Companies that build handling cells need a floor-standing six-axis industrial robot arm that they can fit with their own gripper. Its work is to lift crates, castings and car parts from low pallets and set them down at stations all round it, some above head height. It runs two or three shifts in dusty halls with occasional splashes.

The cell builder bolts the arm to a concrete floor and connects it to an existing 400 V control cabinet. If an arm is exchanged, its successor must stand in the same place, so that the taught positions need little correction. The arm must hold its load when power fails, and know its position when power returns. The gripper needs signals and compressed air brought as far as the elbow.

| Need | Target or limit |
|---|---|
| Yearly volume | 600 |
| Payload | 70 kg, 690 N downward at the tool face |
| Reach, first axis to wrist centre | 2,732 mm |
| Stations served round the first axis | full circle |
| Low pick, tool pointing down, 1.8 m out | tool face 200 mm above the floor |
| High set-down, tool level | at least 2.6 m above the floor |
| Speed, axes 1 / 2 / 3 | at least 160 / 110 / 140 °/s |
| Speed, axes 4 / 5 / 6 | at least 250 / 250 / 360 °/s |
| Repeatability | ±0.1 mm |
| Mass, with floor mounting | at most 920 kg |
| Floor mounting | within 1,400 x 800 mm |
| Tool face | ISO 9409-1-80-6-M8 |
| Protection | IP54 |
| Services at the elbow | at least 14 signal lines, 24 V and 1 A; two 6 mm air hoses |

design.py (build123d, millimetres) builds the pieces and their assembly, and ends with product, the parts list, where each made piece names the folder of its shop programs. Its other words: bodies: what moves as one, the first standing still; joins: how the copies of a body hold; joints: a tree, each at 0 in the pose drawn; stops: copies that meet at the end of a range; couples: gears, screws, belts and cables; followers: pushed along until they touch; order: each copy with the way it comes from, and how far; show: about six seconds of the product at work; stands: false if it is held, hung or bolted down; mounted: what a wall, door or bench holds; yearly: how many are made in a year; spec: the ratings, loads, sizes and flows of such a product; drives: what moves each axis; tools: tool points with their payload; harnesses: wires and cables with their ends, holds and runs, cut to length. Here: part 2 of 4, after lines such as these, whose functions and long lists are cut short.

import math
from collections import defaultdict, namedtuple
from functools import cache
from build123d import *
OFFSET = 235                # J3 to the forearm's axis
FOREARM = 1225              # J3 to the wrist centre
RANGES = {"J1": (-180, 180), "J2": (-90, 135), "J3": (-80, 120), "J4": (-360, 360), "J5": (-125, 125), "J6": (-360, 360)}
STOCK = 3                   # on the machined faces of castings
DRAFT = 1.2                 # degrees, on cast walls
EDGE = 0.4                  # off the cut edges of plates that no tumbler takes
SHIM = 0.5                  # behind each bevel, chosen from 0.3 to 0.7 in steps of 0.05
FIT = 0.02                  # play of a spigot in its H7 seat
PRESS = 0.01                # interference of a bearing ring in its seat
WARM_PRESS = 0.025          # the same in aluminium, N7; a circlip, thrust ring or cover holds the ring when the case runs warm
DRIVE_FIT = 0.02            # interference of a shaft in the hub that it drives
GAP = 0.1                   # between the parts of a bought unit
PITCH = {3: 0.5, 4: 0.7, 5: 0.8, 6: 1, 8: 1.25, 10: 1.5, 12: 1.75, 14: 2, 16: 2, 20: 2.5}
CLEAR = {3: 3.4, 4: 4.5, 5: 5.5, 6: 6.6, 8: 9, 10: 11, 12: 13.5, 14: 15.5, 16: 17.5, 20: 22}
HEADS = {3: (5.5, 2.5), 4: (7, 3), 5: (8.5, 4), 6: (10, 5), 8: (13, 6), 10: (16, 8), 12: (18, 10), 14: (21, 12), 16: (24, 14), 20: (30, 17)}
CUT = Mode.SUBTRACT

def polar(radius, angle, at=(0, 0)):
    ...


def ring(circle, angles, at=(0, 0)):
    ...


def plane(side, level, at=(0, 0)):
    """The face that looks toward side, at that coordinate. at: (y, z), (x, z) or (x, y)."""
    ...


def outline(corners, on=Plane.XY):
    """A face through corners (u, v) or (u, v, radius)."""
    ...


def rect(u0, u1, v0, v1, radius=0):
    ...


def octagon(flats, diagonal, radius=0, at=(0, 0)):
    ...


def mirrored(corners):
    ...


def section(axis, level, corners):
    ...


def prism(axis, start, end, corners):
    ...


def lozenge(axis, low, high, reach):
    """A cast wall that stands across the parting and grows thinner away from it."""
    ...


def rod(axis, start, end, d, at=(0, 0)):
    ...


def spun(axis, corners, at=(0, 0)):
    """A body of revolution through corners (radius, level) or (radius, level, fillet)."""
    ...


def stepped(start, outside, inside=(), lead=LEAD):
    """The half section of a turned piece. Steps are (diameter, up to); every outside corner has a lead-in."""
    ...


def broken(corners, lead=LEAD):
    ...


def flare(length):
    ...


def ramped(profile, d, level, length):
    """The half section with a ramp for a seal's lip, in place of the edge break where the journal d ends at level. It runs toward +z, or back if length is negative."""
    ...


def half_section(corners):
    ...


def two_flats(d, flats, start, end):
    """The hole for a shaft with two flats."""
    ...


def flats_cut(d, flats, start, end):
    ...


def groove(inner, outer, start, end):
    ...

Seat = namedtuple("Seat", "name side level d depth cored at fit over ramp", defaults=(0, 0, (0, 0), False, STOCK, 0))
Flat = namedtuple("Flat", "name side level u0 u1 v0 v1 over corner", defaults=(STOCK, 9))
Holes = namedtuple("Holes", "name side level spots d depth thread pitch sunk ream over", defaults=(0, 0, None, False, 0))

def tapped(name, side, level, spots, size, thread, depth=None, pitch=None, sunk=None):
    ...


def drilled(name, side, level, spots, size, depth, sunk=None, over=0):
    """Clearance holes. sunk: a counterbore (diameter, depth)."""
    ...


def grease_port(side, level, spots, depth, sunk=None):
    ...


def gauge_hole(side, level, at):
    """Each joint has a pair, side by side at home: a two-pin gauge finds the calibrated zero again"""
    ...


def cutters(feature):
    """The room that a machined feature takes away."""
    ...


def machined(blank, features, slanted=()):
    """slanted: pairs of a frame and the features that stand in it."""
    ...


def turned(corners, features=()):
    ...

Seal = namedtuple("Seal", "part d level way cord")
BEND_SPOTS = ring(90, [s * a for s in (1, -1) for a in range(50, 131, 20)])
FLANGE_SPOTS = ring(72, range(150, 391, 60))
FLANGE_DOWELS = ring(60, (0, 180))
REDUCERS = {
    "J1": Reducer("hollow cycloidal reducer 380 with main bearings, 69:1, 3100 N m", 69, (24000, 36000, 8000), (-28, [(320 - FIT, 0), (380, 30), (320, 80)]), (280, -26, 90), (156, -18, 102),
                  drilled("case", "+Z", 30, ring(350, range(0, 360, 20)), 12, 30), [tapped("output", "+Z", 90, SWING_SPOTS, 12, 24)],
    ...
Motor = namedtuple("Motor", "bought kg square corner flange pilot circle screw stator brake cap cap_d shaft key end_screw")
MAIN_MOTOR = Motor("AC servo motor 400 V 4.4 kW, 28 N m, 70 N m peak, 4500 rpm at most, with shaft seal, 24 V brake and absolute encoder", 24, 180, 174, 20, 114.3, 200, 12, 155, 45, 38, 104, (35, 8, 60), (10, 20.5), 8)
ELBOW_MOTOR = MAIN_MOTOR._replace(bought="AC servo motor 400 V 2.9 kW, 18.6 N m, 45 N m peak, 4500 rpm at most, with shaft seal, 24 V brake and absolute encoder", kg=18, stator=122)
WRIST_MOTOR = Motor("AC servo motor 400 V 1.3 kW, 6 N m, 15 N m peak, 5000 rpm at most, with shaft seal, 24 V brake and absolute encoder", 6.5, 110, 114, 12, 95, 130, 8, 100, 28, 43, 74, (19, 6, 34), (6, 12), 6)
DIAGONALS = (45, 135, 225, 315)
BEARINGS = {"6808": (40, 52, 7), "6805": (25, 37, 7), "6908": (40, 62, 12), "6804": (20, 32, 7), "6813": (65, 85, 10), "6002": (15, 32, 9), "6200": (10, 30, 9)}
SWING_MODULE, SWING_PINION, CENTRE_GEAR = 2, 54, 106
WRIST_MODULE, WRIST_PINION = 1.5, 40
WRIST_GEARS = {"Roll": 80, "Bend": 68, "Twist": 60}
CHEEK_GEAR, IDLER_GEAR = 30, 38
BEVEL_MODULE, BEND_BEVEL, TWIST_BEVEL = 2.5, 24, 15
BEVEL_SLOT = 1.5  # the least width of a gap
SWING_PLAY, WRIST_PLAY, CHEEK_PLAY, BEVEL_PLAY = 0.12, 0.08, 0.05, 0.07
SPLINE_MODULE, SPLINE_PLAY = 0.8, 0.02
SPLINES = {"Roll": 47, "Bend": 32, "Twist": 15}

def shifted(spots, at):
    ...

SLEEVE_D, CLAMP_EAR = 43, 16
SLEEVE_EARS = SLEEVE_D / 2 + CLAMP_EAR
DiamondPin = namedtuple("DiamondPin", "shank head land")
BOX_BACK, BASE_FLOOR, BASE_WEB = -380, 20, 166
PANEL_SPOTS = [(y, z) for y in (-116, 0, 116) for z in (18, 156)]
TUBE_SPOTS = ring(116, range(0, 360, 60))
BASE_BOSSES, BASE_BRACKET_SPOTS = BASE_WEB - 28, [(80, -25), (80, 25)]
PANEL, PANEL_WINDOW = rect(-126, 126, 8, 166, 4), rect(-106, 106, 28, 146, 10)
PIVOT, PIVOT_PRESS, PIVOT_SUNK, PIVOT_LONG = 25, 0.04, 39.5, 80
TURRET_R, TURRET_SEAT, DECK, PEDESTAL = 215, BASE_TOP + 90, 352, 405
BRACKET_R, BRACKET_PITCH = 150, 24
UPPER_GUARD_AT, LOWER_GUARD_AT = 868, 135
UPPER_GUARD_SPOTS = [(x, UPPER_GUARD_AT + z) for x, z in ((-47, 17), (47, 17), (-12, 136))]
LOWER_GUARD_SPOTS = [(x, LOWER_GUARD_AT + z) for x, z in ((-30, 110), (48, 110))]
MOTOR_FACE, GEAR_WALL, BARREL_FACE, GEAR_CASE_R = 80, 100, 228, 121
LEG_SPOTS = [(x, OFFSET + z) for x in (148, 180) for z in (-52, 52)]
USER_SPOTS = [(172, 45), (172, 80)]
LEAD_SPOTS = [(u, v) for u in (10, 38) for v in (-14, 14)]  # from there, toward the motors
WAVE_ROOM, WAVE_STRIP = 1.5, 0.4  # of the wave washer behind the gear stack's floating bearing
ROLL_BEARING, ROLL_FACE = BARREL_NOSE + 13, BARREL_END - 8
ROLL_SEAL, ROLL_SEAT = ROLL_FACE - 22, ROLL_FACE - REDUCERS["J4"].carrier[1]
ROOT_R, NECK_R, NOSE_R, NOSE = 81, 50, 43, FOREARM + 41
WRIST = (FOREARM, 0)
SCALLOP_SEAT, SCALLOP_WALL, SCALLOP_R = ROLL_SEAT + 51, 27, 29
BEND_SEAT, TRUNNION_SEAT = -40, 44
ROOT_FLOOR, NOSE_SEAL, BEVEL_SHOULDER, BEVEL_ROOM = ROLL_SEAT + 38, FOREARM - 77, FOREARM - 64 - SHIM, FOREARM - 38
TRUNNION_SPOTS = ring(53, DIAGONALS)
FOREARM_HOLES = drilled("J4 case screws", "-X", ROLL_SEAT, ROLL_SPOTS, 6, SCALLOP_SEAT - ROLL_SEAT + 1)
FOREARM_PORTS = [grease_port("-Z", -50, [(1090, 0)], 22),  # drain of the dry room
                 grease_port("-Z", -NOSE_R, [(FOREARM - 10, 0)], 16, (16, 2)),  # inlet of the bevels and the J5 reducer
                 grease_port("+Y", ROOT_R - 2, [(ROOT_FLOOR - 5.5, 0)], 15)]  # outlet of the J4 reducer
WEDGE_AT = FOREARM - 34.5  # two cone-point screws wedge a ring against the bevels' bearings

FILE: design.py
FOREARM_CUTS = [
    Seat("root face", "-X", ROLL_SEAT, 176, cored=128),
    Seat("J4 case seat", "-X", ROLL_SEAT, 136, ROOT_FLOOR - ROLL_SEAT, 76, fit=True, ramp=2),
    Seat("seal carrier seat", "-X", ROOT_FLOOR, 84, 14, 76, fit=True),
    Seat("way past the disc", "+X", NOSE, 70, cored=61, over=44),
    Seat("end cap seat", "+X", NOSE, 68, 8, 61, fit=True, ramp=1.3),
    Seat("bevel room", "+X", NOSE - 8, 65, NOSE - 8 - BEVEL_ROOM, 61, fit=True, ramp=1.3),
    Seat("bevel bearing seat", "+X", BEVEL_ROOM, 62 + PRESS, BEVEL_ROOM - BEVEL_SHOULDER, 58, fit=True, ramp=2.6),  # H7: the rings slide in by hand, and out again for another shim
    Seat("shim relief", "+X", BEVEL_SHOULDER, 58, 1, 51, over=0),
    Seat("seal seat", "+X", BEVEL_SHOULDER - 1, 55, BEVEL_SHOULDER - 1 - NOSE_SEAL, 51, fit=True, ramp=2.6),
    Seat("disc face", "-Y", BEND_SEAT - 3, 160, cored=58, at=WRIST, over=2 * STOCK),
    Seat("J5 carrier seat", "-Y", BEND_SEAT - 3, 110, 3, 58, WRIST, True),
    Seat("bevel way", "-Y", BEND_SEAT, 67, 24, 58, WRIST, over=0),
    Seat("trunnion face", "+Y", TRUNNION_SEAT, 78, cored=36, at=WRIST),
    Seat("trunnion seat", "+Y", TRUNNION_SEAT, 43, 22, 36, WRIST, True, ramp=2),
    Flat("equipment pad", "+Z", 57, 755, 855, -32, 32),
    Seat("port face", "-Z", -50, 30, at=(1090, 0)),
    Flat("number field", "-Y", -ROOT_R - 0.3, ROLL_SEAT + 5, 596, -9.5, 9.5, 2),
    Flat("gate pad", "+Y", ROOT_R - 2, ROLL_SEAT - 10, 590, -24, 24, 4),
    FOREARM_HOLES, *FOREARM_PORTS,
    *[tapped("wedge screw", side, s * NOSE_R, [(WEDGE_AT, 0)], 6, 15) for side, s in (("+Z", 1), ("-Z", -1))],
    gauge_hole("+Z", ROOT_R + 3, (ROLL_SEAT + 14, 0)), gauge_hole("+Z", 78, (FOREARM, -36)),
    tapped("J5 carrier screws", "-Y", BEND_SEAT, shifted(BEND_SPOTS, WRIST), 8, 18),
    tapped("trunnion screws", "+Y", TRUNNION_SEAT, shifted(TRUNNION_SPOTS, WRIST), 5, 12),
    tapped("equipment holes", "+Z", 57, [(780, 0), (830, 0)], 8, 9),
]


@cache
def forearm_skin():
    with BuildPart() as skin:
        add(spun("X", [(0, ROLL_SEAT - 5), (ROOT_R, ROLL_SEAT - 5), (ROOT_R, SCALLOP_SEAT + 3, 4), (74, 584, 30), (NECK_R, 705, 200), (NECK_R, 990, 500), (45, 1085, 500), (NOSE_R, 1150, 500),
                       (NOSE_R, NOSE - 14, 20), (39, NOSE + 1), (0, NOSE + 1)]))
        add(lozenge("Y", ROLL_SEAT - STOCK, NOSE + 0.4, 100), mode=Mode.INTERSECT)
        for s, t in ((1, 1), (1, -1), (-1, 1), (-1, -1)):  # scallops for the J4 screws
            add(prism("X", SCALLOP_SEAT, 760, [(s * SCALLOP_WALL, t * SCALLOP_WALL, SCALLOP_R + 2), (s * 100, t * (SCALLOP_WALL - 2)), (s * 100, t * 100), (s * (SCALLOP_WALL - 2), t * 100)]), mode=CUT)
        add([prism("Y", -16, 16, [(ROLL_SEAT + 3, s * 60), (ROLL_SEAT + 3, s * (ROOT_R + 3), 2), (555, s * (ROOT_R + 3), 4), (600, s * 74, 4), (606, s * 60)]) for s in (1, -1)])  # pads for the zero marks
        extrude(outline([(ROLL_SEAT + 2, -70), (ROLL_SEAT + 2, -ROOT_R - 2, 1), (572, -ROOT_R - 2, 20), (640, -64, 1), (640, -50)]), 13, both=True, taper=DRAFT)  # pad for the casting's number
        extrude(outline(rect(764, 846, -21, 21, 9)), 57 + STOCK, taper=DRAFT)
        add(spun("Z", [(0, -50 - STOCK), (12, -50 - STOCK), (13, -30), (0, -30)], (1090, 0)))
        add(spun("Y", [(0, BEND_SEAT - 9), (78, BEND_SEAT - 5), (78, -29, 3), (56, -15, 6), (0, -15)], WRIST))
        add(spun("Y", [(0, 0), (35.5, 0), (34.5, 50), (0, 50)], WRIST) & lozenge("X", -10, TRUNNION_SEAT + STOCK, 50))
    return skin.part


@cache
def forearm_room():
    with BuildPart() as room:
        add(spun("X", [(0, ROLL_SEAT - 5), (65, ROLL_SEAT - 5), (65, ROOT_FLOOR - STOCK), (39, ROOT_FLOOR - STOCK), (39, 990), (33, 1120), (24, NOSE_SEAL - 6), (24, NOSE_SEAL - 1), (25.5, NOSE_SEAL - 1),
                       (25.5, BEVEL_SHOULDER - 1), (29, BEVEL_SHOULDER - 1), (29, BEVEL_ROOM), (30.5, BEVEL_ROOM), (30.5, NOSE + 50), (0, NOSE + 50)]))
        add(rod("Y", BEND_SEAT - 9, 0, 60, WRIST))
        add(rod("Y", 0, TRUNNION_SEAT + STOCK, 38, WRIST))
    return room.part


@cache
def make_forearm():
    return machined(forearm_skin() - forearm_room(), FOREARM_CUTS)


# ------------------------------------------------------------------ wrist body, covers and flange
RING_R, RING_IN, RING_OUT = 91, -47, BEND_SEAT - 23
CHEEK_IN, CHEEK_OUT, SIDE_COVER_TOP = 48, 68, 96
DRUM_R, TWIST_SEAT = 72, 130
LAYSHAFT = (87, 0)
IDLER_AT = (LAYSHAFT[0] / 2, math.sqrt((WRIST_MODULE * (CHEEK_GEAR + IDLER_GEAR) / 2) ** 2 - (LAYSHAFT[0] / 2) ** 2))
CHEEK_HALF = [(-58, 28, 16), (-30, 57, 16), (43, 69, 30), (100, 53, 16), (123, 32, 12)]
CHEEK = [(-59, 0), *CHEEK_HALF, (124, 0), *mirrored(CHEEK_HALF)[5:]]
CHEEK_ROOM = mirrored([(114, 20, 18), (82, 35, 6), (66, 60, 22), (22, 60, 20), (8, 39, 6), (-39, 39, 38)])
CHEEK_SPOTS = mirrored([(-46, 22), (3, 53), (92, 44)])
WRIST_PORT = grease_port("-Y", -DRUM_R, [(104, -12)], 57, (16, 4))  # inlet of the J6 bevels and reducer
WRIST_CUTS = [
    Seat("J5 case face", "-Y", RING_OUT, 186, cored=128, over=10),
    Seat("J5 case seat", "-Y", RING_OUT, 136, 17, 128, fit=True),
    Flat("cover face", "+Y", CHEEK_OUT, -70, 142, -80, 80, 5),
    Seat("bearing seat", "+Y", CHEEK_OUT, 85 - WARM_PRESS, 10, 68, fit=True),
    Seat("seal seat", "+Y", CHEEK_OUT - 10, 80, 8, 68, fit=True),
    Seat("cartridge room", "+Y", CHEEK_OUT, 66, CHEEK_OUT - TRUNNION_SEAT, at=LAYSHAFT, over=0),
    Seat("cartridge seat", "+Y", TRUNNION_SEAT, 43, 34, 0, LAYSHAFT, True),
    Seat("J6 case face", "+X", TWIST_SEAT, 150, cored=44, over=2 * STOCK),
    Seat("J6 case seat", "+X", TWIST_SEAT, 110, 8.5, 44, fit=True),
    tapped("J5 case screws", "-Y", RING_OUT, REDUCERS["J5"].case_holes.spots, 8, 19),
    tapped("cover screws", "+Y", CHEEK_OUT, CHEEK_SPOTS, 5, 12),
    tapped("cartridge screws", "+Y", TRUNNION_SEAT, shifted(TRUNNION_SPOTS, LAYSHAFT), 5, 12.5),
    Holes("idler pin", "+Y", CHEEK_OUT, [IDLER_AT], 10, 15, ream=True),
    tapped("J6 case screws", "+X", TWIST_SEAT, REDUCERS["J6"].case_holes.spots, 6, 12, 14),
    gauge_hole("+Z", RING_R, (0, -56)), gauge_hole("+Z", DRUM_R - 1, (116, 12.5)),  # the second stands between two case screws; its mate is the flange's pin hole
    WRIST_PORT,
]


@cache
def wrist_skin():
    with BuildPart() as skin:
        with BuildSketch(plane("-Y", RING_IN)):
            with BuildLine():
                rim = CenterArc((0, 0), RING_R, 68, 224)
                Polyline(rim @ 1, (TWIST_SEAT - 4, -47), (TWIST_SEAT - 4, 47), rim @ 0)
            make_face()
        extrude(amount=RING_IN - RING_OUT + 2 * STOCK)
        fillet(skin.edges().group_by(Axis.Y)[-1], 4)
        add(lozenge("X", RING_OUT - 4.5, RING_IN - 0.1, 100), mode=Mode.INTERSECT)
        add(prism("Y", 0, 100, CHEEK) & lozenge("X", CHEEK_IN, CHEEK_OUT + 4.5, 100))
        blend = Solid.make_loft([section("X", x, mirrored([(-52, ring_z), (-20, drum_z)])).outer_wire() for x, ring_z, drum_z in ((80, 64, 62), (96, 58, 68), (124, 46, 67))], ruled=True)  # ring into drum
        add([shape & lozenge("Y", 82.5, TWIST_SEAT + 4.5, 100) for shape in (spun("X", [(0, 82), (DRUM_R, 82, 12), (DRUM_R, 140), (0, 140)]), blend)])
        add(spun("Y", [(0, -2), (26, 5, 4), (27, 20), (33, 30), (39, 42), (39, 55), (0, 55)], LAYSHAFT))
        for limit in RANGES["J5"]:  # hollows for the forearm's neck
            add(Rot(0, 180 - limit, 0) * spun("X", [(0, 72), (NOSE_R + 3, 72), (NOSE_R + 5, 170), (0, 170)]), mode=CUT)
    return skin.part


@cache
def wrist_rooms():
    return [rod("Y", RING_OUT - 10, RING_IN + 1, 130), rod("Y", CHEEK_IN - 1, CHEEK_OUT + 2 * STOCK, 70), spun("X", [(0, 95), (23, 95, 3), (23, TWIST_SEAT + 2 * STOCK), (0, TWIST_SEAT + 2 * STOCK)])]


@cache
def make_wrist_body():
    return machined(wrist_skin() - wrist_rooms(), WRIST_CUTS)


# The round cover, z = 0 on the reducer's flange.
ROUND_COVER = [(0, 25), (44, 25, 6), (65, 18, 2), (66, -STOCK), (RING_R, -STOCK), (RING_R - 0.5, 13, 3), (42, 32), (40, 34.5, 1), (0, 34.5)]
ROUND_COVER_HOLES = drilled("cover screws", "+Z", 21, REDUCERS["J5"].case_holes.spots, 8, 22, (14, 12))
ROUND_COVER_PORT = grease_port("+Z", 34.5, [(0, -24)], 14, (16, 2))
ROUND_COVER_CUTS = [Seat("joint face", "-Z", 0, 188, cored=128), Seat("pilot", "-Z", 0, 136, 15, 128, fit=True, ramp=2), ROUND_COVER_HOLES, ROUND_COVER_PORT,
                    Flat("gate pad", "-Z", 14, RING_R - 1, RING_R + 20, -24, 24, 14)]


@cache
def make_round_cover():
    return turned(ROUND_COVER, ROUND_COVER_CUTS)


SIDE_COVER_HOLES = drilled("cover screws", "+Y", SIDE_COVER_TOP, CHEEK_SPOTS, 5, 29, (10, 18))
SIDE_COVER_PORT = grease_port("+Y", SIDE_COVER_TOP, [(28, -26), (60, -24)], 14, (16, 2))
SIDE_COVER_CUTS = [Flat("joint face", "-Y", CHEEK_OUT, -70, 135, -80, 80), Flat("gate pad", "-Y", CHEEK_OUT + 18, CHEEK[0][0] - 20, CHEEK[0][0] + 2.6, -40, 40, 18), SIDE_COVER_HOLES, SIDE_COVER_PORT]


@cache
def side_cover_casting():
    with BuildPart() as cover:
        extrude(-section("Y", CHEEK_OUT - STOCK, CHEEK), SIDE_COVER_TOP - CHEEK_OUT + STOCK, taper=DRAFT)
        chamfer(cover.edges().group_by(Axis.Y)[-1], 7)
        add(side_cover_room(), mode=CUT)
    return cover.part


@cache
def side_cover_room():
    with BuildPart() as room:
        add(prism("Y", CHEEK_OUT - STOCK, SIDE_COVER_TOP - 5, CHEEK_ROOM))
        fillet(room.edges().group_by(Axis.Y)[-1], 4)
        add([spun("Y", [(0, SIDE_COVER_TOP - 10), (9, SIDE_COVER_TOP - 10), (11, SIDE_COVER_TOP), (0, SIDE_COVER_TOP)], at) for at in SIDE_COVER_PORT.spots], mode=CUT)
    return room.part


@cache
def make_side_cover():
    return machined(side_cover_casting(), SIDE_COVER_CUTS)


GASKET, GASKET_STOP = 1, 0.8  # spacer rings round the screws stop the squeeze at a fifth
GASKETS = {"Cover gasket": (CHEEK, CHEEK_ROOM, CHEEK_SPOTS, 8.5), "Panel gasket": (PANEL, PANEL_WINDOW, PANEL_SPOTS, 10.5)}  # outline, window, holes and their diameter


def gasket(rim, window, spots, hole):
    with BuildPart() as piece:
        with BuildSketch():
            add(outline(rim))
            add(outline(window), mode=CUT)
            with Locations(*spots):
                Circle(hole / 2, mode=CUT)
        extrude(amount=GASKET)
    return piece.part


@cache
def make_cover_gasket():
    return gasket(*GASKETS["Cover gasket"])


@cache
def make_panel_gasket():
    return gasket(*GASKETS["Panel gasket"])


# Tool flange to ISO 9409-1-80-6-M8, z = 0 at its face.
FLANGE_RECESS = 7
TOOL_FLANGE = broken([(0, -14), (47, -14), (47, -17), (50, -17), (50, 0), (25, 0), (25, -FLANGE_RECESS), (0, -FLANGE_RECESS)])
FLANGE_PORT = grease_port("+Z", -FLANGE_RECESS, [(0, 0)], 14, (16, 2.2))  # outlet of the J6 reducer, sunk below the tool's spigot
FLANGE_HOLES = drilled("output screws", "+Z", 0, FLANGE_SPOTS, 8, 15, (14, 9))
FLANGE_CUTS = [FLANGE_HOLES, tapped("tool screws", "+Z", 0, ring(80, range(0, 360, 60)), 8, 17), Holes("tool pin", "+Z", 0, ring(80, [90]), 8, 17, ream=True),
               Holes("dowels", "+Z", 0, FLANGE_DOWELS, 6, 17, ream=True), FLANGE_PORT]
FLANGE_PIN = DiamondPin((6.02, 9), (5.97, 11), 2)  # the pilot alone centres the flange: both pins are free toward the axis


@cache
def make_tool_flange():
    return turned(TOOL_FLANGE, FLANGE_CUTS)


# ------------------------------------------------------------------ gears and shafts
def gap_side(module, teeth, play, heights=(-1.25, -0.6, 0, 0.6, 1.2)):
    """Points (radius, half angle of the gap) up an involute flank of 20 degrees."""
    pitch = module * teeth / 2
    base = pitch * math.cos(math.radians(20))
    involute = lambda r: math.tan(a := math.acos(min(base / r, 1))) - a
    half = (math.pi * module / 2 + play) / (2 * pitch) - involute(pitch)
    return [(r := pitch + h * module, math.degrees(half + involute(r))) for h in heights]


def gap_outline(module, teeth, play, shift=0):
    """One gap between teeth, about +x."""
    left, right = ([polar(r, s * a, (shift, 0)) for r, a in gap_side(module, teeth, play)] for s in (1, -1))
    return Wire([Edge.make_spline(right), Edge.make_line(right[-1], left[-1]), Edge.make_spline(left[::-1]), Edge.make_line(left[0], right[0])])


def spur_gaps(module, teeth, start, end, play):
    gap = Solid.extrude(Pos(0, 0, start) * Face(gap_outline(module, teeth, play)), (0, 0, end - start))
    return [Rot(0, 0, (k + 0.5) * 360 / teeth) * gap for k in range(teeth)]


def spline_bore(train):
    """The hole that the broach starts from."""
    return SPLINE_MODULE * SPLINES[train] - 1


def spline_outline(train):
    """The section of the broach for an involute spline hub."""
    teeth = SPLINES[train]
    flank = gap_side(SPLINE_MODULE, teeth, 0, (-0.8, -0.4, -0.1, 0.25, 0.65, 1.1))
    return [polar(r, (k + 0.5) * 360 / teeth + s * a) for k in range(teeth) for s in (-1, 1) for r, a in flank[::s]]


def cone_length(teeth):
    return BEVEL_MODULE * teeth / math.sqrt(2)


def bevel_gaps(teeth):
    """Straight mitre teeth with the apex at the origin, drawn on the back cone."""
    middle = BEVEL_MODULE * teeth / 2
    heel = Plane((middle, 0, middle), x_dir=(1, 0, -1), z_dir=(1, 0, 1)) * gap_outline(BEVEL_MODULE, teeth * math.sqrt(2), BEVEL_PLAY, -cone_length(teeth))
    gap = Solid.make_loft([heel.transform_geometry(Matrix([[k, 0, 0, 0], [0, k, 0, 0], [0, 0, k, 0]])) for k in (0.45, 1.1)], ruled=True)
    root = heel.vertices().sort_by(Axis.X)[0]
    gap += prism("Y", -BEVEL_SLOT / 2, BEVEL_SLOT / 2, [(0.5 * root.X, 0.5 * root.Z), (0.9 * root.X, 0.9 * root.Z), (0.9 * root.X, 0.5 * root.Z)]).moved(Pos(0.02, 0, 0))
    return [Rot(0, 0, (k + 0.5) * 360 / teeth) * gap for k in range(teeth)]


def bevel_blank(teeth, front, back, shank, inside=()):
    cone = cone_length(teeth)
    tip = ((cone + BEVEL_MODULE) / math.sqrt(2), (cone - BEVEL_MODULE) / math.sqrt(2))
    head = [(front * tip[0] / tip[1], front), (tip[0] - 0.4, tip[1] - 0.4 * tip[1] / tip[0]), (tip[0] - 0.4, tip[1] + 0.4), (cone * math.sqrt(2) - back, back)]
    plain = stepped(front, [(1, back), *shank], inside, 0)
    return broken(head + plain[2:])


def tip_d(module, teeth):
    return module * (teeth + 2)


def keyway(motor, start, end):
    return prism("Z", start, end, rect(0, motor.key[1] + 0.3, -motor.key[0] / 2, motor.key[0] / 2))


# Short shafts have two ground flats (diameter, across), tight in their hub and drawn home by an end screw.
CHEEK_DRIVE, BEND_STUB, TWIST_STUB = (12, 10), (19, 16), (14, 11)
CHEEK_LAND = 4  # a cheek gear is centred on the end of its shaft's journal
# drive: the motor whose key it takes, the train whose spline it takes, or its flats
Gear = namedtuple("Gear", "module teeth start end profile drive holes play", defaults=(None, (), WRIST_PLAY))


def funnelled(profile):
    """The half section with a cone in the mouth of its bore, which gathers a shaft that comes in blind."""
    top = max(z for _, z in profile)
    k = max(k for k, (_, z) in enumerate(profile) if z == top)
    bore = profile[k + 1][0]
    return [*profile[:k], (bore + 2.5, top), (bore, top - 4), *profile[k + 2:]]


def wrist_pinion(start, end):
    return Gear(WRIST_MODULE, WRIST_PINION, start, end, stepped(WRIST_MOTOR.shaft[1], [(32, start), (tip_d(WRIST_MODULE, WRIST_PINION), end)], [(19, end)]), WRIST_MOTOR)


GEARS = {
    "Centre gear": Gear(SWING_MODULE, CENTRE_GEAR, 0, 20, stepped(-4, [(170, 0), (tip_d(SWING_MODULE, CENTRE_GEAR), 20)], [(156, 0), (100, 20)]), None,
                        [drilled("input screws", "+Z", 20, ring(136, range(0, 360, 60)), 6, 21, (11, 7))], SWING_PLAY),
    "Swing pinion": Gear(SWING_MODULE, SWING_PINION, 82, 104, stepped(8, [(54, 82), (tip_d(SWING_MODULE, SWING_PINION), 104)], [(35, 88), (46, 104)]), MAIN_MOTOR, play=SWING_PLAY),
    "Twist pinion": wrist_pinion(23, 37),
    "Bend pinion": wrist_pinion(38, 52),
    "Roll pinion": wrist_pinion(54, 70),
    "Twist gear": Gear(WRIST_MODULE, WRIST_GEARS["Twist"], 11, 23,
                       funnelled(stepped(0, [(25 + PRESS, 7), (28, 11), (tip_d(WRIST_MODULE, WRIST_GEARS["Twist"]), 23), (28, 26), (25 + PRESS, 33)], [(spline_bore("Twist"), 33)])), "Twist"),
    "Bend gear": Gear(WRIST_MODULE, WRIST_GEARS["Bend"], 0, 12,
                      funnelled(stepped(0, [(tip_d(WRIST_MODULE, WRIST_GEARS["Bend"]), 12), (43, 16), (40 + PRESS, 40)], [(37 - PRESS, 7), (33, 9), (spline_bore("Bend"), 40)])), "Bend"),
    "Roll gear": Gear(WRIST_MODULE, WRIST_GEARS["Roll"], 0, 14,
                      ramped(stepped(0, [(tip_d(WRIST_MODULE, WRIST_GEARS["Roll"]), 14), (64, 55), (55, 69), (45, 72)], [(52 - PRESS, 14), (48, 26), (spline_bore("Roll"), 50), (40, 72)]), 55, 69, -5), "Roll"),
    "Cheek gear": Gear(WRIST_MODULE, CHEEK_GEAR, 3, 13, stepped(0, [(21, 3), (tip_d(WRIST_MODULE, CHEEK_GEAR), 13)], [(15 - PRESS, CHEEK_LAND), (9.6, 13)]), (CHEEK_DRIVE[0] + 0.3, CHEEK_DRIVE[1]), play=CHEEK_PLAY),
    "Idler gear": Gear(WRIST_MODULE, IDLER_GEAR, 0, 11, stepped(0, [(tip_d(WRIST_MODULE, IDLER_GEAR), 11), (40, 14)], [(26, 2), (30 - PRESS, 11), (31.4, 12.3), (30 - PRESS, 14)]), play=CHEEK_PLAY),
}
GEARS_AT = {"Twist": GEAR_WALL - 7, "Bend": GEAR_WALL + 19, "Roll": GEAR_WALL + 35}


def spur_gear(name):
    g = GEARS[name]
    with BuildPart() as gear:
        revolve(half_section(g.profile), Axis.Z)
        if g.drive in SPLINES:
            add(prism("Z", -5, 110, spline_outline(g.drive)), mode=CUT)
        elif g.drive:
            add(keyway(g.drive, -5, 110) if isinstance(g.drive, Motor) else two_flats(*g.drive, -5, 110), mode=CUT)
        for holes in g.holes:
            add(cutters(holes), mode=CUT)
        add(spur_gaps(g.module, g.teeth, g.start - 1, g.end + 1, g.play), mode=CUT)
    return gear.part


CHEEK_FACE = CHEEK_OUT + 0.2  # the gear is screwed against its shaft's shoulder, clear of the bearing
CHEEK_SHOULDER = CHEEK_FACE + CHEEK_LAND
# spline: the train whose shaft it takes; flats: their sizes, from and to; screw: the thread in the end
Bevel = namedtuple("Bevel", "teeth profile spline flats screw", defaults=(None, None, None))

BEVELS = {
    "Bend drive bevel": Bevel(BEND_BEVEL, ramped(bevel_blank(BEND_BEVEL, 21.6, 34, [(46, 40), (40 + PRESS, 64), (37.5, 65.85), (40 + PRESS, 96)],
                                                             [(36, 26), (32 - PRESS, 41 + SHIM), (29, 52), (spline_bore("Bend"), 71), (27.5, 96)]), 40 + PRESS, 96, -5), "Bend"),
    "Twist drive bevel": Bevel(TWIST_BEVEL, bevel_blank(TWIST_BEVEL, 12.5, 23, [(23, 27), (20 + PRESS, 41), (19, 42.3), (20 + PRESS, 50)], [(spline_bore("Twist"), 29), (13.8, 50)]), "Twist"),
    "Bend input bevel": Bevel(BEND_BEVEL, bevel_blank(BEND_BEVEL, 21.6, 34, [(28, 41 - SHIM), (19 + DRIVE_FIT, 70)]), None, (*BEND_STUB, 41 - SHIM, 70), tapped("end screw", "+Z", 70, [(0, 0)], 6, 18)),
    "Cross shaft": Bevel(TWIST_BEVEL, bevel_blank(TWIST_BEVEL, 12.5, 23, [(19, 35), (15 + PRESS, CHEEK_SHOULDER), (12, 80.5)]), None, (*CHEEK_DRIVE, CHEEK_SHOULDER, 80.5), tapped("end screw", "+Z", 80.5, [(0, 0)], 5, 11)),
    "Twist input bevel": Bevel(TWIST_BEVEL, bevel_blank(TWIST_BEVEL, 12.5, 23, [(20, 26 - SHIM), (14 + DRIVE_FIT, 46)]), None, (*TWIST_STUB, 26 - SHIM, 46), tapped("end screw", "+Z", 46, [(0, 0)], 5, 11)),
}


def bevel_gear(name):
    b = BEVELS[name]
    with BuildPart() as gear:
        revolve(half_section(b.profile), Axis.Z)
        add(prism("Z", 0, 100, spline_outline(b.spline)) if b.spline else flats_cut(*b.flats) + cutters(b.screw), mode=CUT)
        add(bevel_gaps(b.teeth), mode=CUT)
    return gear.part


@cache
def make_centre_gear():
    return spur_gear("Centre gear")


@cache
def make_swing_pinion():
    return spur_gear("Swing pinion")


@cache
def make_twist_pinion():
    return spur_gear("Twist pinion")


@cache
def make_bend_pinion():
    return spur_gear("Bend pinion")


@cache
def make_roll_pinion():
    return spur_gear("Roll pinion")


@cache
def make_twist_gear():
    return spur_gear("Twist gear")


@cache
def make_bend_gear():
    return spur_gear("Bend gear")


@cache
def make_roll_gear():
    return spur_gear("Roll gear")


@cache
def make_cheek_gear():
    return spur_gear("Cheek gear")


@cache
def make_idler_gear():
    return spur_gear("Idler gear")


@cache
def make_bend_drive_bevel():
    return bevel_gear("Bend drive bevel")


@cache
def make_twist_drive_bevel():
    return bevel_gear("Twist drive bevel")


@cache
def make_bend_input_bevel():
    return bevel_gear("Bend input bevel")


@cache
def make_cross_shaft():
    return bevel_gear("Cross shaft")


@cache
def make_twist_input_bevel():
    return bevel_gear("Twist input bevel")


def grooved(profile, seal):
    """The half section with the groove for a 2 mm O-ring in its spigot."""
    k = next(k for k, (_, z) in enumerate(profile) if z > seal.level)
    rim, floor, start = profile[k][0], seal.d / 2 - 0.8 * seal.cord, seal.level - 1.3
    return [*profile[:k], (rim, start), (floor, start), (floor, start + 2.65), (rim, start + 2.65), *profile[k:]]


TUBE_SEAL, CARTRIDGE_SEAL = Seal("tube", 90, -7, 0, 2), Seal("cartridge", 43, -4.5, 0, 2)
TUBE_TOP = DECK + 24  # its rim stands clear of water on the deck
CABLE_TUBE = grooved(ramped(stepped(-16, [(90 - FIT, 0), (134, 6), (90, TUBE_TOP - BASE_WEB)], [(80, TUBE_TOP - BASE_WEB)], 1), 90, TUBE_TOP - BASE_WEB, -6), TUBE_SEAL)
CABLE_TUBE_HOLES = drilled("flange screws", "+Z", 6, TUBE_SPOTS, 6, 7)
# The long shafts are splined at both ends. One end is pressed home on its land and holds the shaft; the other slides, and follows the aluminium as it warms.
# The forearm's two find their gears by a pilot nose, and take up their splines one after the other.
# start and end: along the forearm. Of each end, from its face: the nose, the end of the spline, and the ground land's diameter and end.
Shaft, ShaftEnd = namedtuple("Shaft", "d bore start end rear front"), namedtuple("ShaftEnd", "nose spline land_d land")
SHAFTS = {"Roll": Shaft(45, 31, ROLL_BEARING - 45, ROLL_SEAT + 26, ShaftEnd(0, 22, 40 + DRIVE_FIT, 57), ShaftEnd(0, 52, 40, 84)),
          "Bend": Shaft(28, 20, 130, FOREARM - 53, ShaftEnd(11, 31, 27.94, 455), ShaftEnd(0, 17, 27.5 + DRIVE_FIT, 43)),
          "Twist": Shaft(14, 0, 93, FOREARM - 14, ShaftEnd(7, 35, 13.96, 760), ShaftEnd(0, 14, 13.8 + DRIVE_FIT, 36))}
RUN_OUT = 10  # for the hob
# Two oil-soaked bushes part the twist shaft into three short spans. Each grips the bend tube's drawn bore by two O-rings, without play, and turns with it;
# the shaft's ground land runs in the bush, between two snap rings.
STEADY_AT, STEADY_LONG = (370, 720), 20  # along the twist shaft
STEADY_RING, STEADY_GROOVES = (17.6, 1.5), (4, 16)  # the floor of a groove, and the cord in it
STEADY_BUSH = stepped(0, [*[s for z in STEADY_GROOVES for s in ((19.6, z - 1), (STEADY_RING[0], z + 1))], (19.6, STEADY_LONG)], [(SHAFTS["Twist"].d, STEADY_LONG)], 0.3)
SNAP_RING, SNAP_GROOVE = (13.4, 16.4, 1), 1.1
SNAP_RINGS_AT = [z + s * (STEADY_LONG / 2 + 1) for z in STEADY_AT for s in (-1, 1)]
TUBE_MOUTH = [(SHAFTS["Bend"].bore / 2 + flare(z), SHAFTS["Bend"].end - SHAFTS["Bend"].start - 1.3 + z) for z in (0, 1.3)]  # the ramp by which the O-rings enter
SEAL_CARRIER = stepped(0, [(84.08, 14), (54, 30)], [(36, 20), (31, 22), (42, 30)])
THRUST_RING = [(27.5, 0), (30.9, 0), (30.9, 2.5), (28.4, 5), (27.5, 5)]
WEDGE_TIP = 28.65  # from the axis, where the screw's cone lies on the ring's
CARTRIDGE = grooved(ramped(stepped(-9, [(43 - FIT, SHIM), (65 - PRESS, 24)], [(32 - PRESS, 0), (27, 15), (32 - PRESS, 24)]), 65 - PRESS, SHIM, 4), CARTRIDGE_SEAL)
CARTRIDGE_SHIM = (43.4, 62)
CARTRIDGE_HOLES = drilled("screws", "+Z", 24, TRUNNION_SPOTS, 5, 25, (9.5, 5))
IDLER_PIN = stepped(-14, [(10.03, 0), (15, 4), (10 + PRESS, 13), (9.6, 14.3), (10 + PRESS, 17)], lead=0.3)


@cache
def make_cable_tube():
    return turned(CABLE_TUBE, [CABLE_TUBE_HOLES])


def shaft_end(train, e):
    """The outside of one end, from its face: nose, spline blank, run-out and land."""
    tip, root = tip_d(SPLINE_MODULE, SPLINES[train]) / 2, spline_bore(train) / 2 - 0.6
    nose = [(root + 0.4, 2), (root + 0.4, e.nose)] * bool(e.nose)
    return [(root, 0), *nose, (tip, e.nose + 2), (tip, e.spline - 3), (root, e.spline), (root, e.spline + RUN_OUT - 2.5),
            (e.land_d / 2, e.spline + RUN_OUT), (e.land_d / 2, e.land), (SHAFTS[train].d / 2, e.land)]


def shaft(train):
    s = SHAFTS[train]
    length = s.end - s.start
    with BuildPart() as piece:
        revolve(half_section([(s.bore / 2, 0), *shaft_end(train, s.rear), *[(r, length - z) for r, z in shaft_end(train, s.front)[::-1]], (s.bore / 2, length)]), Axis.Z)
        for start, end in ((-1, s.rear.spline), (length - s.front.spline, length + 1)):
            add(spur_gaps(SPLINE_MODULE, SPLINES[train], start, end, SPLINE_PLAY), mode=CUT)
    return piece.part


@cache
def make_roll_tube():
    return shaft("Roll")


@cache
def make_bend_tube():
    with BuildPart() as tube:
        add(shaft("Bend"))
        revolve(half_section([(0, TUBE_MOUTH[0][1]), *TUBE_MOUTH, (0, TUBE_MOUTH[1][1])]), Axis.Z, mode=CUT)
    return tube.part


@cache
def make_twist_shaft():
    with BuildPart() as piece:
        add(shaft("Twist"))
        add([groove(*SNAP_RING[:2], z - SNAP_GROOVE / 2, z + SNAP_GROOVE / 2) for z in SNAP_RINGS_AT], mode=CUT)
    return piece.part


@cache
def make_seal_carrier():
    return turned(SEAL_CARRIER)


@cache
def make_thrust_ring():
    return turned(THRUST_RING)


@cache
def make_steady_bush():
    return turned(STEADY_BUSH)


@cache
def make_bearing_cartridge():
    return turned(CARTRIDGE, [CARTRIDGE_HOLES])


@cache
def make_cartridge_shim():
    with BuildPart() as piece:
        with BuildSketch():
            Circle(CARTRIDGE_SHIM[1] / 2)
            Circle(CARTRIDGE_SHIM[0] / 2, mode=CUT)
            with Locations(*TRUNNION_SPOTS):
                Circle(CARTRIDGE_HOLES.d / 2, mode=CUT)
        extrude(amount=SHIM)
    return piece.part


@cache
def make_idler_pin():
    return turned(IDLER_PIN)


# ------------------------------------------------------------------ sheet metal
# legs: flat lengths; bends: (angle, inside radius) between them; holes: (leg, along, across, diameter, pitch of its thread or 0);
# windows: (leg, corners), cut square to that leg through the whole piece; foot: an outline that widens the first leg.
Sheet = namedtuple("Sheet", "t start legs bends sides holes windows foot", defaults=((), ()))
SHEET_CORNER, CLINCH_HOLE = 4, 8.7
UPPER_CLAMP, LOWER_CLAMP, ELBOW_CLAMP, TURRET_CLAMP_R = (77, 5), (16, 0), (59, 16), 225
AXIS_CLAMP = 26  # along the last leg of the two brackets that hold the harness on the J1 axis
RISER_START, RISER_SLANT, RISER_ANGLE = TURRET_CLAMP_R + 52, 265, 73
RISER_FOOT = RISER_START - polar(RISER_SLANT, RISER_ANGLE)[0] - 12 - SLEEVE_D / 2
POWER_SOCKET_AT, BOARD_AT, BATTERY_AT = (0, 50), (-18, 119), (84, 112)
ROUND_SOCKETS_AT, AIR_AT, EARTH_AT = [(89, 50), (-89, 50)], [(-84, 85), (-54, 85)], (42, 84)
POWER_SOCKET_SPOTS = [(s * 65, t * 16) for s in (1, -1) for t in (1, -1)]  # heavy-duty housing, size 24B
BOARD_SIZE, BOARD_SPOTS = (156, 46), [(s * 73, t * 18) for s in (1, -1) for t in (1, -1)] + [(0, 0)]
BATTERY_SPOTS = [(-14, 0), (14, 0)]
USER_SOCKET_AT, USER_AIR_AT = (24, -88), [(24, -36), (24, -60)]
TIE_BRIDGE = (124, 78)  # the sleeve is tied to the lead bracket between two slots
SHEETS = {
    "Sleeve clamp": Sheet(2, -SLEEVE_D / 2 - 25, [21, SLEEVE_D / 2 - 4, SLEEVE_D / 2 - 4, 21], [(90, 2), (-180, SLEEVE_D / 2), (90, 2)], (-16, 16),
                          [(0, 25 - CLAMP_EAR, 0, 7, 0), (3, CLAMP_EAR - 4, 0, 7, 0)]),
    "Upper guard": Sheet(3, 0, [154, 17], [(-20, 3)], (-88, 88),
                         [(0, z - UPPER_GUARD_AT, -x, 7, 0) for x, z in UPPER_GUARD_SPOTS] + [(0, UPPER_CLAMP[0], UPPER_CLAMP[1] + s * SLEEVE_EARS, CLINCH_HOLE, 0) for s in (1, -1)]
                         + [(0, 142, x, 5, PITCH[5]) for x, _ in UPPER_GUARD_SPOTS[:2]]),  # two spare threads
    "Lower guard": Sheet(3, 0, [150, 17], [(-20, 3)], (-88, 52),
                         [(0, z - LOWER_GUARD_AT, -x, 7, 0) for x, z in LOWER_GUARD_SPOTS] + [(0, LOWER_CLAMP[0], s * SLEEVE_EARS, CLINCH_HOLE, 0) for s in (1, -1)]),
    "Elbow bracket": Sheet(5, 0, [56, 14, 111, 11], [(60, 5), (-60, 5), (90, 7.5)], (-66, 80),
                           [(0, 192 - x, OFFSET - z, 7, 0) for x, z in LEG_SPOTS] + [(2, ELBOW_CLAMP[0] + s * SLEEVE_EARS, ELBOW_CLAMP[1], CLINCH_HOLE, 0) for s in (1, -1)],
                           [(2, rect(-100, 10, -39, 39, 10)), (2, rect(-100, 6, 66, 100, 3))]),
    "Turret bracket": Sheet(6, 0, [142], [], (-23, 23), [(0, 14, s * BRACKET_PITCH / 2, 9, 0) for s in (1, -1)] + [(0, TURRET_CLAMP_R - BRACKET_R + 14 + s * SLEEVE_EARS, 0, 6, 1) for s in (1, -1)]),
    "Riser bracket": Sheet(6, -RISER_START, [RISER_FOOT, RISER_SLANT, 46], [(RISER_ANGLE, 6), (90 - RISER_ANGLE, 6)], (-47, 47),
                           [hole for s in (1, -1) for hole in ((0, RISER_START - BRACKET_R, s * BRACKET_PITCH / 2, 9, 0), (0, RISER_START - TURRET_CLAMP_R + s * SLEEVE_EARS, 0, 6, 1),
                                                               (2, AXIS_CLAMP, s * SLEEVE_EARS, 6, 1))]),
    "Base bracket": Sheet(6, -94, [94 - 12 - SLEEVE_D / 2, 46], [(90, 6)], (-47, 47),
                          [(0, 94 - x, y, 9, 0) for x, y in BASE_BRACKET_SPOTS] + [(1, AXIS_CLAMP, s * SLEEVE_EARS, 6, 1) for s in (1, -1)]),
    "Socket bracket": Sheet(3, 0, [24, 42], [(90, 3)], (-108, -20),
                            [(0, 184 - x, -y, 7, 0) for x, y in USER_SPOTS] + [(1, *USER_SOCKET_AT, 25.4, 0)] + [(1, *at, 14, 1) for at in USER_AIR_AT]),
    # It reaches over the J4 motor, and its tail runs down behind the motors, inside the arch of the leads that are tied to it
    "Lead bracket": Sheet(5, 0, [196, 72, 112], [(-28, 5), (-54, 5)], (-10, 10), [(0, *at, 7, 0) for at in LEAD_SPOTS],
                          [(0, rect(u - 3, u + 3, TIE_BRIDGE[1] - 7, TIE_BRIDGE[1] + 7, 2.5)) for u in (TIE_BRIDGE[0] - 13, TIE_BRIDGE[0] + 13)],
                          [(0, -24, 4), (150, -24, 20), (178, -10), (178, 10), (147, 30, 20), (147, 92, 4), (101, 92, 4), (101, 24, 20), (0, 24, 4)]),
    "Connector plate": Sheet(4, 0, [252], [], (8, 166),
                             [(0, y + 126, z, d, pitch) for spots, d, pitch in ((PANEL_SPOTS, 7, 0), (shifted(POWER_SOCKET_SPOTS, POWER_SOCKET_AT), 4, 0.7), (ROUND_SOCKETS_AT, 20, 1), (AIR_AT, 14, 1), ([EARTH_AT], 6, 0),
                                                                                (shifted(BOARD_SPOTS, BOARD_AT) + shifted(BATTERY_SPOTS, BATTERY_AT), 3, 0.5)) for y, z in spots],
                             [(0, rect(126 - 56, 126 + 56, POWER_SOCKET_AT[1] - 18, POWER_SOCKET_AT[1] + 18, 3))]),
}


def legs_of(sheet):
    """The place of each leg's underside, at its start."""
    places = [Pos(sheet.start, 0, 0)]
    for length, (angle, radius) in zip(sheet.legs, sheet.bends):
        pivot = radius + sheet.t if angle > 0 else -radius
        places.append(places[-1] * Pos(length, 0, pivot) * Rot(0, -angle, 0) * Pos(0, 0, -pivot))
    return places


def folded(name):
    s = SHEETS[name]
    places = legs_of(s)
    with BuildPart() as piece:
        for k, (place, length) in enumerate(zip(places, s.legs)):
            first, last = SHEET_CORNER * (k == 0), SHEET_CORNER * (k == len(s.bends))
            extrude(place * outline([(0, s.sides[0], first), (length, s.sides[0], last), (length, s.sides[1], last), (0, s.sides[1], first)]), s.t)
            for angle, radius in s.bends[k:k + 1]:
                pivot = Axis((length, 0, radius + s.t if angle > 0 else -radius), (0, -math.copysign(1, angle), 0))
                add(place * Solid.revolve(section("X", length, rect(*s.sides, 0, s.t)), abs(angle), pivot))
        if s.foot:
            extrude(places[0] * outline(s.foot), s.t)
        add([places[leg] * rod("Z", -1, s.t + 1, d, (u, v)) for leg, u, v, d, _ in s.holes], mode=CUT)
        for leg, corners in s.windows:
            add(places[leg] * prism("Z", -40, s.t + 1, corners), mode=CUT)
    return piece.part


@cache
def make_sleeve_clamp():
    return folded("Sleeve clamp")


@cache
def make_upper_guard():
    return folded("Upper guard")


@cache
def make_lower_guard():
    return folded("Lower guard")


@cache
def make_elbow_bracket():
    return folded("Elbow bracket")


@cache
def make_turret_bracket():
    return folded("Turret bracket")


@cache
def make_riser_bracket():
    s = SHEETS["Riser bracket"]
    with BuildPart() as piece:
        add(folded("Riser bracket"))
        chamfer([piece.edges().sort_by_distance((s.start, 0, z))[0] for z in (0, s.t)], EDGE)  # each runs on round the whole outline
    return piece.part


@cache
def make_base_bracket():
    return folded("Base bracket")


@cache
def make_socket_bracket():
    return folded("Socket bracket")


@cache
def make_lead_bracket():
    return folded("Lead bracket")


@cache
def make_connector_plate():
    return folded("Connector plate")


@cache
def make_encoder_board():
    """Joins the six encoder cables to the base socket, and feeds them from the battery"""
    with BuildPart() as board:
        with BuildSketch():
            RectangleRounded(*BOARD_SIZE, 2)
            with Locations(*BOARD_SPOTS):
                Circle(1.6, mode=CUT)
        extrude(amount=1.6)
    return board.part


# ------------------------------------------------------------------ bought pieces
def seal_ring(seal):
    """An O-ring's bore, and the level of its middle. It is squeezed by a fifth."""
    if seal.way:
        return seal.d - seal.cord, seal.level - seal.way * 0.3 * seal.cord
    return seal.d - 1.6 * seal.cord, seal.level


def seal_groove(seal):
    if seal.way:
        return groove(seal.d - 1.3 * seal.cord, seal.d + 1.3 * seal.cord, *sorted((seal.level, seal.level - seal.way * 0.8 * seal.cord)))
    return groove(seal.d - 1.6 * seal.cord, seal.d + 1, seal.level - 0.65 * seal.cord, seal.level + 0.65 * seal.cord)


def journal(d, start, end, races, play=0):
    """A turning part of a unit, with a ridge where each of its bearings runs."""
    r = (d - FIT) / 2 + play
    return spun("Z", [(0, start), (r, start), *[p for z in races for p in ((r, z - 2), (r + 1.5, z), (r, z + 2))], (r, end), (0, end)])


def races_of(unit):
    return unit.case[0] + 7, unit.case[1][-1][1] - 13


def input_races(joint):
    unit = REDUCERS[joint]
    return () if joint in ON_THE_MOTOR else (max(unit.carrier[1], unit.sleeve[1]) + 6, min(unit.carrier[2], unit.sleeve[2]) - 6)


@cache
def reducer_case(joint):
    unit = REDUCERS[joint]
    with BuildPart() as case:
        revolve(half_section(stepped(*unit.case)), Axis.Z)
        add(journal(unit.carrier[0], -200, 200, races_of(unit), GAP), mode=CUT)
        if joint == "J3":  # jacking holes
            add([rod("Z", 0, 16, 8, at) for at in ring(258, (105, 285))], mode=CUT)
        add(cutters(unit.case_holes._replace(depth=unit.case_holes.depth + 0.01)) + [seal_groove(s) for s in unit.seals if s.part == "case"], mode=CUT)
    return case.part


@cache
def reducer_carrier(joint):
    unit = REDUCERS[joint]
    with BuildPart() as carrier:
        add(journal(*unit.carrier, races_of(unit)))
        add(journal(unit.sleeve[0], -200, 200, input_races(joint), GAP), mode=CUT)
        add([c for holes in unit.carrier_holes for c in cutters(holes)] + [seal_groove(s) for s in unit.seals if s.part == "carrier"], mode=CUT)
    return carrier.part


CENTRE_GEAR_THREADS = tapped("centre gear", "+Z", 102, GEARS["Centre gear"].holes[0].spots, 6, 15)
ON_THE_MOTOR = ("J2", "J3")  # these input gears come loose with the reducer, and go in and out with their motor
# The screw that draws each input onto its shaft: size, length, floor of the shaft's bore, seat of the head.
INPUT_SCREWS = {"J2": (8, 30, -8, 2), "J3": (8, 30, -12, -2), "J5": (6, 25, 8, 16), "J6": (5, 16, 4, 10)}


@cache
def reducer_input(joint):
    unit = REDUCERS[joint]
    with BuildPart() as sleeve:
        add(journal(*unit.sleeve, input_races(joint)))
        if joint == "J1":
            add([rod("Z", -200, 200, 100), *cutters(CENTRE_GEAR_THREADS)], mode=CUT)
        elif joint == "J4":
            add(prism("Z", -200, 200, spline_outline("Roll")), mode=CUT)
        else:
            size, _, floor, seat = INPUT_SCREWS[joint]
            keyed = [rod("Z", -200, floor, MAIN_MOTOR.shaft[0]), keyway(MAIN_MOTOR, -200, floor)]
            add(keyed if size == 8 else two_flats(*(BEND_STUB if joint == "J5" else TWIST_STUB), -200, floor), mode=CUT)
            add([rod("Z", floor, seat, CLEAR[size]), rod("Z", seat, 200, 2 * size + 2)], mode=CUT)
    return sleeve.part


def motor_seal(m):
    return Seal("stator", m.pilot + 7, 0, 1, 2)


def rotor_steps(m, play=0):
    """Code disc, brake disc, magnet drum and the two journals."""
    d, back = m.shaft[0] + 6 + 2 * play, -m.stator
    air = 10 * play
    return back - m.brake - 14 - air, [(0.5 * m.cap_d + 2 * air, back - m.brake - 11 + air), (12 + 2 * air, back - 0.6 * m.brake - air), (0.6 * m.square + 2 * air, back - 0.4 * m.brake + air),
                                      (d, back + 18 - play), (0.5 * m.square + 2 * air, -24 + play), (d, m.shaft[1])]


def rotor_room(m):
    return spun("Z", stepped(*rotor_steps(m, GAP), lead=0))


MAIN_SOCKET, WRIST_SOCKET, WRIST_FEEDBACK = (94, -80), (73, -104), (50, -152)  # x and z of the sockets
WRIST_WAIST = 22
Plug = namedtuple("Plug", "names bought grams thread pitch nut kind amps mm2")
PLUGS = {MAIN_MOTOR: Plug(("Main power plug", "Main plug boot"), "angled motor power plug M40, 4 power and 2 brake contacts, IP67, with six-hole gland and cable boot", 220, 40, 1.5, 46, "M40 6", 70, 16),
         ELBOW_MOTOR: Plug(("Power plug", "Plug boot"), "angled motor power plug MS3108E20-15S, 7 contacts of size 12, each lead sealed, with cable boot", 120, 32, 1.4, 41, "M23 6", 23, 3.5)}
ENCODER_CAP = ((0, 1), (0.44, 0.99), (0.46, 0.965), (0.48, 0.99), (0.56, 0.98), (1, 0.76))  # shares of height and width: foot, seam and lid


@cache
def motor_stator(m):
    half, band = m.square / 2, 0.3 * m.stator
    with BuildPart() as stator:
        extrude(outline(octagon(m.square, m.circle + 2.2 * m.screw, 3)), -m.flange)
        extrude(outline(octagon(m.square - 5, m.corner - 3, 3)), -m.stator)
        add(prism("Z", -m.stator, band - m.stator, octagon(m.square, m.corner, 14)))
        for side in range(0, 360, 90):  # cooling ribs
            add([Rot(0, 0, side) * prism("Z", band - m.stator, -m.flange, rect(half - 4, half - 0.5, y - 1.5, y + 1.5)) for y in (-14, -7, 0, 7, 14)])
        revolve(half_section(stepped(-1, [(m.pilot - FIT, 4)])), Axis.Z)
        if m is WRIST_MOTOR:
            (x, z), waist = WRIST_SOCKET, WRIST_WAIST - m.stator
            bosses = [Rot(0, 0, side) * prism("Z", -m.stator, waist, rect(0, m.square, -12, 12)) for side in DIAGONALS]
            add(groove(m.square - 8, 1.5 * m.square, -m.stator, waist) - bosses, mode=CUT)  # a round waist between the tie screws' bosses
            add([plane("-Z", waist, at) * cap_screw(3, 4) for at in ring(m.square - 1, [side + a for side in DIAGONALS for a in (-18, 18)])])
            add([prism("Z", z + 10, z + 32, rect(half - 8, x + 11, -11, 11, 1)), rod("Z", z, z + 10, 18, (x, 0))])
            add(prism("X", x + 7, x + 7.6, rect(-12, 12, z + 10, z + 33)) - prism("X", x, x + 11, rect(-10.4, 10.4, z, z + 31.4)), mode=CUT)  # the seam of the terminal box's lid
            add([plane("+X", x + 11, (s * 6.5, z + 21 + s * 6.5)) * cap_screw(3, 4) for s in (1, -1)])
        else:
            box = PLUGS[m].thread / 2 + 6
            add([prism("X", half - 4, MAIN_SOCKET[0], rect(-box, box, MAIN_SOCKET[1] - box, MAIN_SOCKET[1] + box, 4)), rod("X", MAIN_SOCKET[0], MAIN_SOCKET[0] + 14, PLUGS[m].thread, (0, MAIN_SOCKET[1]))])
        add([rotor_room(m), seal_groove(motor_seal(m)), *[rod("Z", -m.flange, 1, CLEAR[m.screw], at) for at in ring(m.circle, DIAGONALS)]], mode=CUT)
    return stator.part


@cache
def motor_brake(m):
    back, half = -m.stator - m.brake, m.corner / 2
    with BuildPart() as brake:
        add(prism("Z", back, -m.stator, octagon(m.square, m.corner, 4)))
        chamfer(brake.edges().group_by(Axis.Z)[0], 2)
        add([Rot(0, 0, side) * prism("Z", back, -m.stator - 2, rect(half - 7, half + 1, (k - 0.28) * m.square / 20, (k + 0.28) * m.square / 20)) for side in DIAGONALS for k in (-3, -2, 2, 3)], mode=CUT)
        add([Rot(0, 0, side) * prism("Z", back, -m.stator - 2, rect(m.square / 2 - 5, half + 4, (k - 0.28) * m.square / 18, (k + 0.28) * m.square / 18)) for side in range(0, 360, 90) for k in range(-3, 4)], mode=CUT)
        add([plane("-Z", back, at) * cap_screw(m.screw // 2, 6) for at in ring(m.corner - 14, DIAGONALS)])  # tie screws
        if m is not WRIST_MOTOR:  # ribs on the end face
            add([Rot(0, 0, side + a) * prism("Z", back - 3, back, rect(0.6 * m.cap_d, half - 4, -2, 2)) for side in DIAGONALS for a in (-18, 18)])
        add(rotor_room(m), mode=CUT)
    return brake.part


def feedback_socket(m):
    return WRIST_FEEDBACK if m is WRIST_MOTOR else (m.cap_d / 2 + 14, -m.stator - m.brake - 11)


@cache
def motor_encoder(m):
    foot, (x, z) = -m.stator - m.brake, feedback_socket(m)
    with BuildPart() as cap:
        loft([section("Z", foot - k * m.cap, octagon(m.cap_d * size, m.cap_d * size * 1.1, 3)) for k, size in ENCODER_CAP], ruled=True)
        for at in ring(1.1 * m.cap_d - 6, DIAGONALS):  # its screws, each in a flute
            add(rod("Z", foot - 8, foot - m.cap, 7, at), mode=CUT)
            add(plane("-Z", foot - 8, at) * cap_screw(3, 4))
        if m is WRIST_MOTOR:
            add([prism("Z", z + 8, foot - 2, rect(33, x + 8, -8, 8, 3)), rod("Z", z, z + 8, 12, (x, 0))])
        else:
            add(rod("X", x - 20, x, 12, (0, z)))
            add(plane("-Z", foot - m.cap) * spun("Z", [(0, 0), (21, 0), (19, 3), (0, 3)]))  # the lid's raised middle
        add(rotor_room(m), mode=CUT)
    return cap.part


def rotor_thread(m):
    return tapped("shaft end", "+Z", m.shaft[2], [(0, 0)], m.end_screw, 2 * m.end_screw + 5)


@cache
def motor_rotor(m):
    d, shoulder, end = m.shaft
    start, steps = rotor_steps(m)
    with BuildPart() as rotor:
        revolve(half_section(stepped(start, [*steps, (d - 0.02, end)])), Axis.Z)
        add(prism("X", d / 2 - 3, m.key[1], rect(-m.key[0] / 2 + 0.01, m.key[0] / 2 - 0.01, shoulder + 2, end - 2, m.key[0] / 2 - 0.1)))  # key to DIN 6885
        add(cutters(rotor_thread(m)), mode=CUT)
    return rotor.part


@cache
def bearing_ring(number, outer):
    bore, outside, width = BEARINGS[number]
    race = bore + 0.32 * (outside - bore)
    shield = outside - 0.3 * (outside - bore)
    r = (race + GAP * outer) / 2
    track = [(r, 0.3 * width), (r - 0.08 * width, 0.5 * width), (r, 0.7 * width)]
    if outer:
        return turned(broken([(shield / 2, 0), (outside / 2, 0), (outside / 2, width), (shield / 2, width), (shield / 2, width - 0.4), (r, width - 0.4), *track[::-1], (r, 0.4), (shield / 2, 0.4)], 0.3))
    return turned([(bore / 2, 0), (r, 0), *track, (r, width), (bore / 2, width)])


@cache
def washer(bore, outside, thick):
    return turned(rect(bore / 2, outside / 2, 0, thick))


@cache
def circlip(bore, outside, thick):
    with BuildPart() as clip:
        add(washer(bore, outside, thick))
        extrude(outline(rect(0, outside, -bore / 12, bore / 12)), thick, mode=CUT)
    return clip.part


@cache
def lip_seal(bore, outside, width):
    a, b = bore / 2, outside / 2
    return turned([(a + 1, 0), (b, 0), (b, width), (b - 1.5, width), (b - 1.5, 1.5), (a + 2.5, 1.5), (a + 2, width - 1), (a + 0.6, width - 1), (a - 0.2, width - 2.5)])


@cache
def o_ring(bore, cord):
    with BuildPart() as piece:
        Torus((bore + cord) / 2, cord / 2)
    return piece.part


def hexagon(flats, level):
    return section("Z", level, ring(flats / math.cos(math.pi / 6), range(0, 360, 60)))


@cache
def cap_screw(size, length):
    head, key = HEADS[size]
    with BuildPart() as screw:
        revolve(half_section([(0, -length), (size / 2 - 0.4, -length), (size / 2, 0.4 - length), (size / 2, 0), (head / 2, 0), (head / 2, 0.9 * size), (head / 2 - 0.1 * size, size), (0, size)]), Axis.Z)
        extrude(hexagon(key, size), -0.55 * size, mode=CUT)
    return screw.part


@cache
def make_grease_plug():
    with BuildPart() as plug:
        revolve(half_section(stepped(-8, [(10, 0), (14, 3)])), Axis.Z)
        extrude(hexagon(5, 3), -5, mode=CUT)
    return plug.part


@cache
def buffer(b):
    return turned([(0, -10), (4, -10), (4, 0), (b.d / 2, 0), (b.d / 2 - 1, b.high, 2), (0, b.high)])


@cache
def dowel(d, length, lead):
    return turned(stepped(0, [(d, length)], lead=lead))


@cache
def diamond_pin(p):
    (shank_d, sunk), (d, high) = p.shank, p.head
    land = math.sqrt(d ** 2 - p.land ** 2) / 2
    with BuildPart() as pin:
        revolve(half_section(stepped(0, [(shank_d, sunk), (d, sunk + high)], lead=0.8)), Axis.Z)
        for s in (1, -1):
            extrude(section("Z", sunk, [(s * 0.4 * d, 0), *mirrored([(s * p.land / 2, land), (s * p.land / 2, d), (s * d, d)])]), high, mode=CUT)
    return pin.part


PIVOT_THREAD = tapped("end screw", "+Z", PIVOT_LONG, [(0, 0)], 16, 26, 28)


@cache
def make_pivot_pin():
    return machined(dowel(PIVOT + PIVOT_PRESS, PIVOT_LONG, 1), [PIVOT_THREAD])


@cache
def make_wedge_screw():
    with BuildPart() as screw:
        revolve(half_section([(0, 0), (0.75, 0), (3, 2.25), (3, 11.5), (2.5, 12), (0, 12)]), Axis.Z)
        extrude(hexagon(3, 12), -3.5, mode=CUT)
    return screw.part


@cache
def make_wave_washer():
    """Three waves, drawn 0.2 into the ring that they press."""
    rise = WAVE_ROOM + 0.2 - WAVE_STRIP
    rims = [Edge.make_spline([(*polar(r, a), rise * math.sin(math.radians(1.5 * a)) ** 2) for a in range(0, 360, 15)], periodic=True) for r in (15.5, 18.2)]
    with BuildPart() as spring:
        add(Solid.extrude(Face.make_surface_from_curves(*rims), (0, 0, WAVE_STRIP)))
    return spring.part


@cache
def make_end_cap():
    return turned(stepped(-8, [(68, 0)], [(63, -2), (0, 0)]))


ARM_BUNDLE, BASE_BUNDLE = 29.5, 35  # the harness beyond and before the turret's leads


@cache
def clamp_wrap(bundle):
    return turned(mirrored([(bundle / 2, 14), (bundle / 2 + 1, 30), (SLEEVE_D / 2 + 1, 30), (SLEEVE_D / 2 + 1, 16), (SLEEVE_D / 2 + 0.2, 16)]))


@cache
def make_cable_tie():
    """It is drawn into the rubber wrap that it binds."""
    with BuildPart() as tie:
        add(washer(SLEEVE_D - 0.6, SLEEVE_D + 2, 4.8))
        add(prism("Z", -1, 5.8, rect(SLEEVE_D / 2, SLEEVE_D / 2 + 6, -3.5, 3.5, 1)))
    return tie.part


@cache
def make_gaiter():
    """It lines the riser's clamp, turns with it, and hangs over the rim of the cable tube"""
    neck, hem = SLEEVE_D / 2 + 0.2, 4 - (legs_of(SHEETS["Riser bracket"])[2] * Pos(AXIS_CLAMP, 0, 0)).position.Z
    return turned([(BASE_BUNDLE / 2, 22), (neck + 0.8, 22), (neck + 0.8, 16), (neck, 16), (neck, -16), (neck + 0.8, -16), (neck + 0.8, -38),
                   (47.2, hem + 30), (47.2, hem), (45.5, hem), (45.5, hem + 30), (BASE_BUNDLE / 2, -38)])


PLUG_RISE, PLUG_REACH = 58, 78


@cache
def power_plug(p):
    with BuildPart() as plug:
        revolve(half_section(stepped(0, [(p.nut, 20), (p.nut - 7, 24), (p.nut - 2, 34), (p.nut - 8, PLUG_RISE - 18)], lead=1)), Axis.Z)
        add(Solid.revolve(Face(Wire.make_circle(15.5, plane("+Z", PLUG_RISE - 18))), 90, Axis((18, 0, PLUG_RISE - 18), (0, 1, 0))))
        add(rod("Z", 0, 15, p.thread), mode=CUT)
    return plug.part


@cache
def make_plug_boot():
    with BuildPart() as boot:
        add(spun("X", [(0, 18), (16, 18), (16, 26), (19, 27), (19, 38), (15, 40), (15, 52), (11, 58), (9, PLUG_REACH), (0, PLUG_REACH)], (0, PLUG_RISE)))
        add(prism("X", 42, 50, rect(-7, 7, PLUG_RISE - 23, PLUG_RISE + 23, 2)))
    return boot.part


@cache
def make_power_socket():
    with BuildPart() as socket:
        extrude(outline(rect(-70, 70, -21.5, 21.5, 4)), 4)
        extrude(outline(rect(-60, 60, -21, 21, 5)), 28)
        extrude(outline(rect(-55, 55, -17, 17, 3)), -14)
        extrude(section("Z", 28, rect(-56, 56, -17.5, 17.5, 3)), -12, mode=CUT)
        with Locations(*POWER_SOCKET_SPOTS):
            Hole(CLEAR[4] / 2)
    return socket.part


@cache
def make_round_socket():
    with BuildPart() as socket:
        revolve(half_section(stepped(-10, [(20, 0), (23, 24)], [(0, 12), (19, 24)])), Axis.Z)
        extrude(hexagon(25, 0), 5)
    return socket.part


SHELL_LONG = 46


@cache
def make_user_socket():
    """It comes ready wired from behind its bracket. Its shell closes the contacts in, and its gland grips and seals each pair in a hole of its own"""
    with BuildPart() as socket:
        revolve(half_section(stepped(-27, [(23, -9), (25, 0), (29, 30), (24, SHELL_LONG)], [(19, -15), (0, SHELL_LONG)])), Axis.Z)
        extrude(hexagon(27, 32), 10)
    return socket.part


@cache
def make_air_fitting():
    with BuildPart() as fitting:
        revolve(half_section(stepped(-14, [(12.8, -10), (14, 0), (15, 18)])), Axis.Z)
        extrude(hexagon(17, 0), 6)
        Hole(3)
    return fitting.part
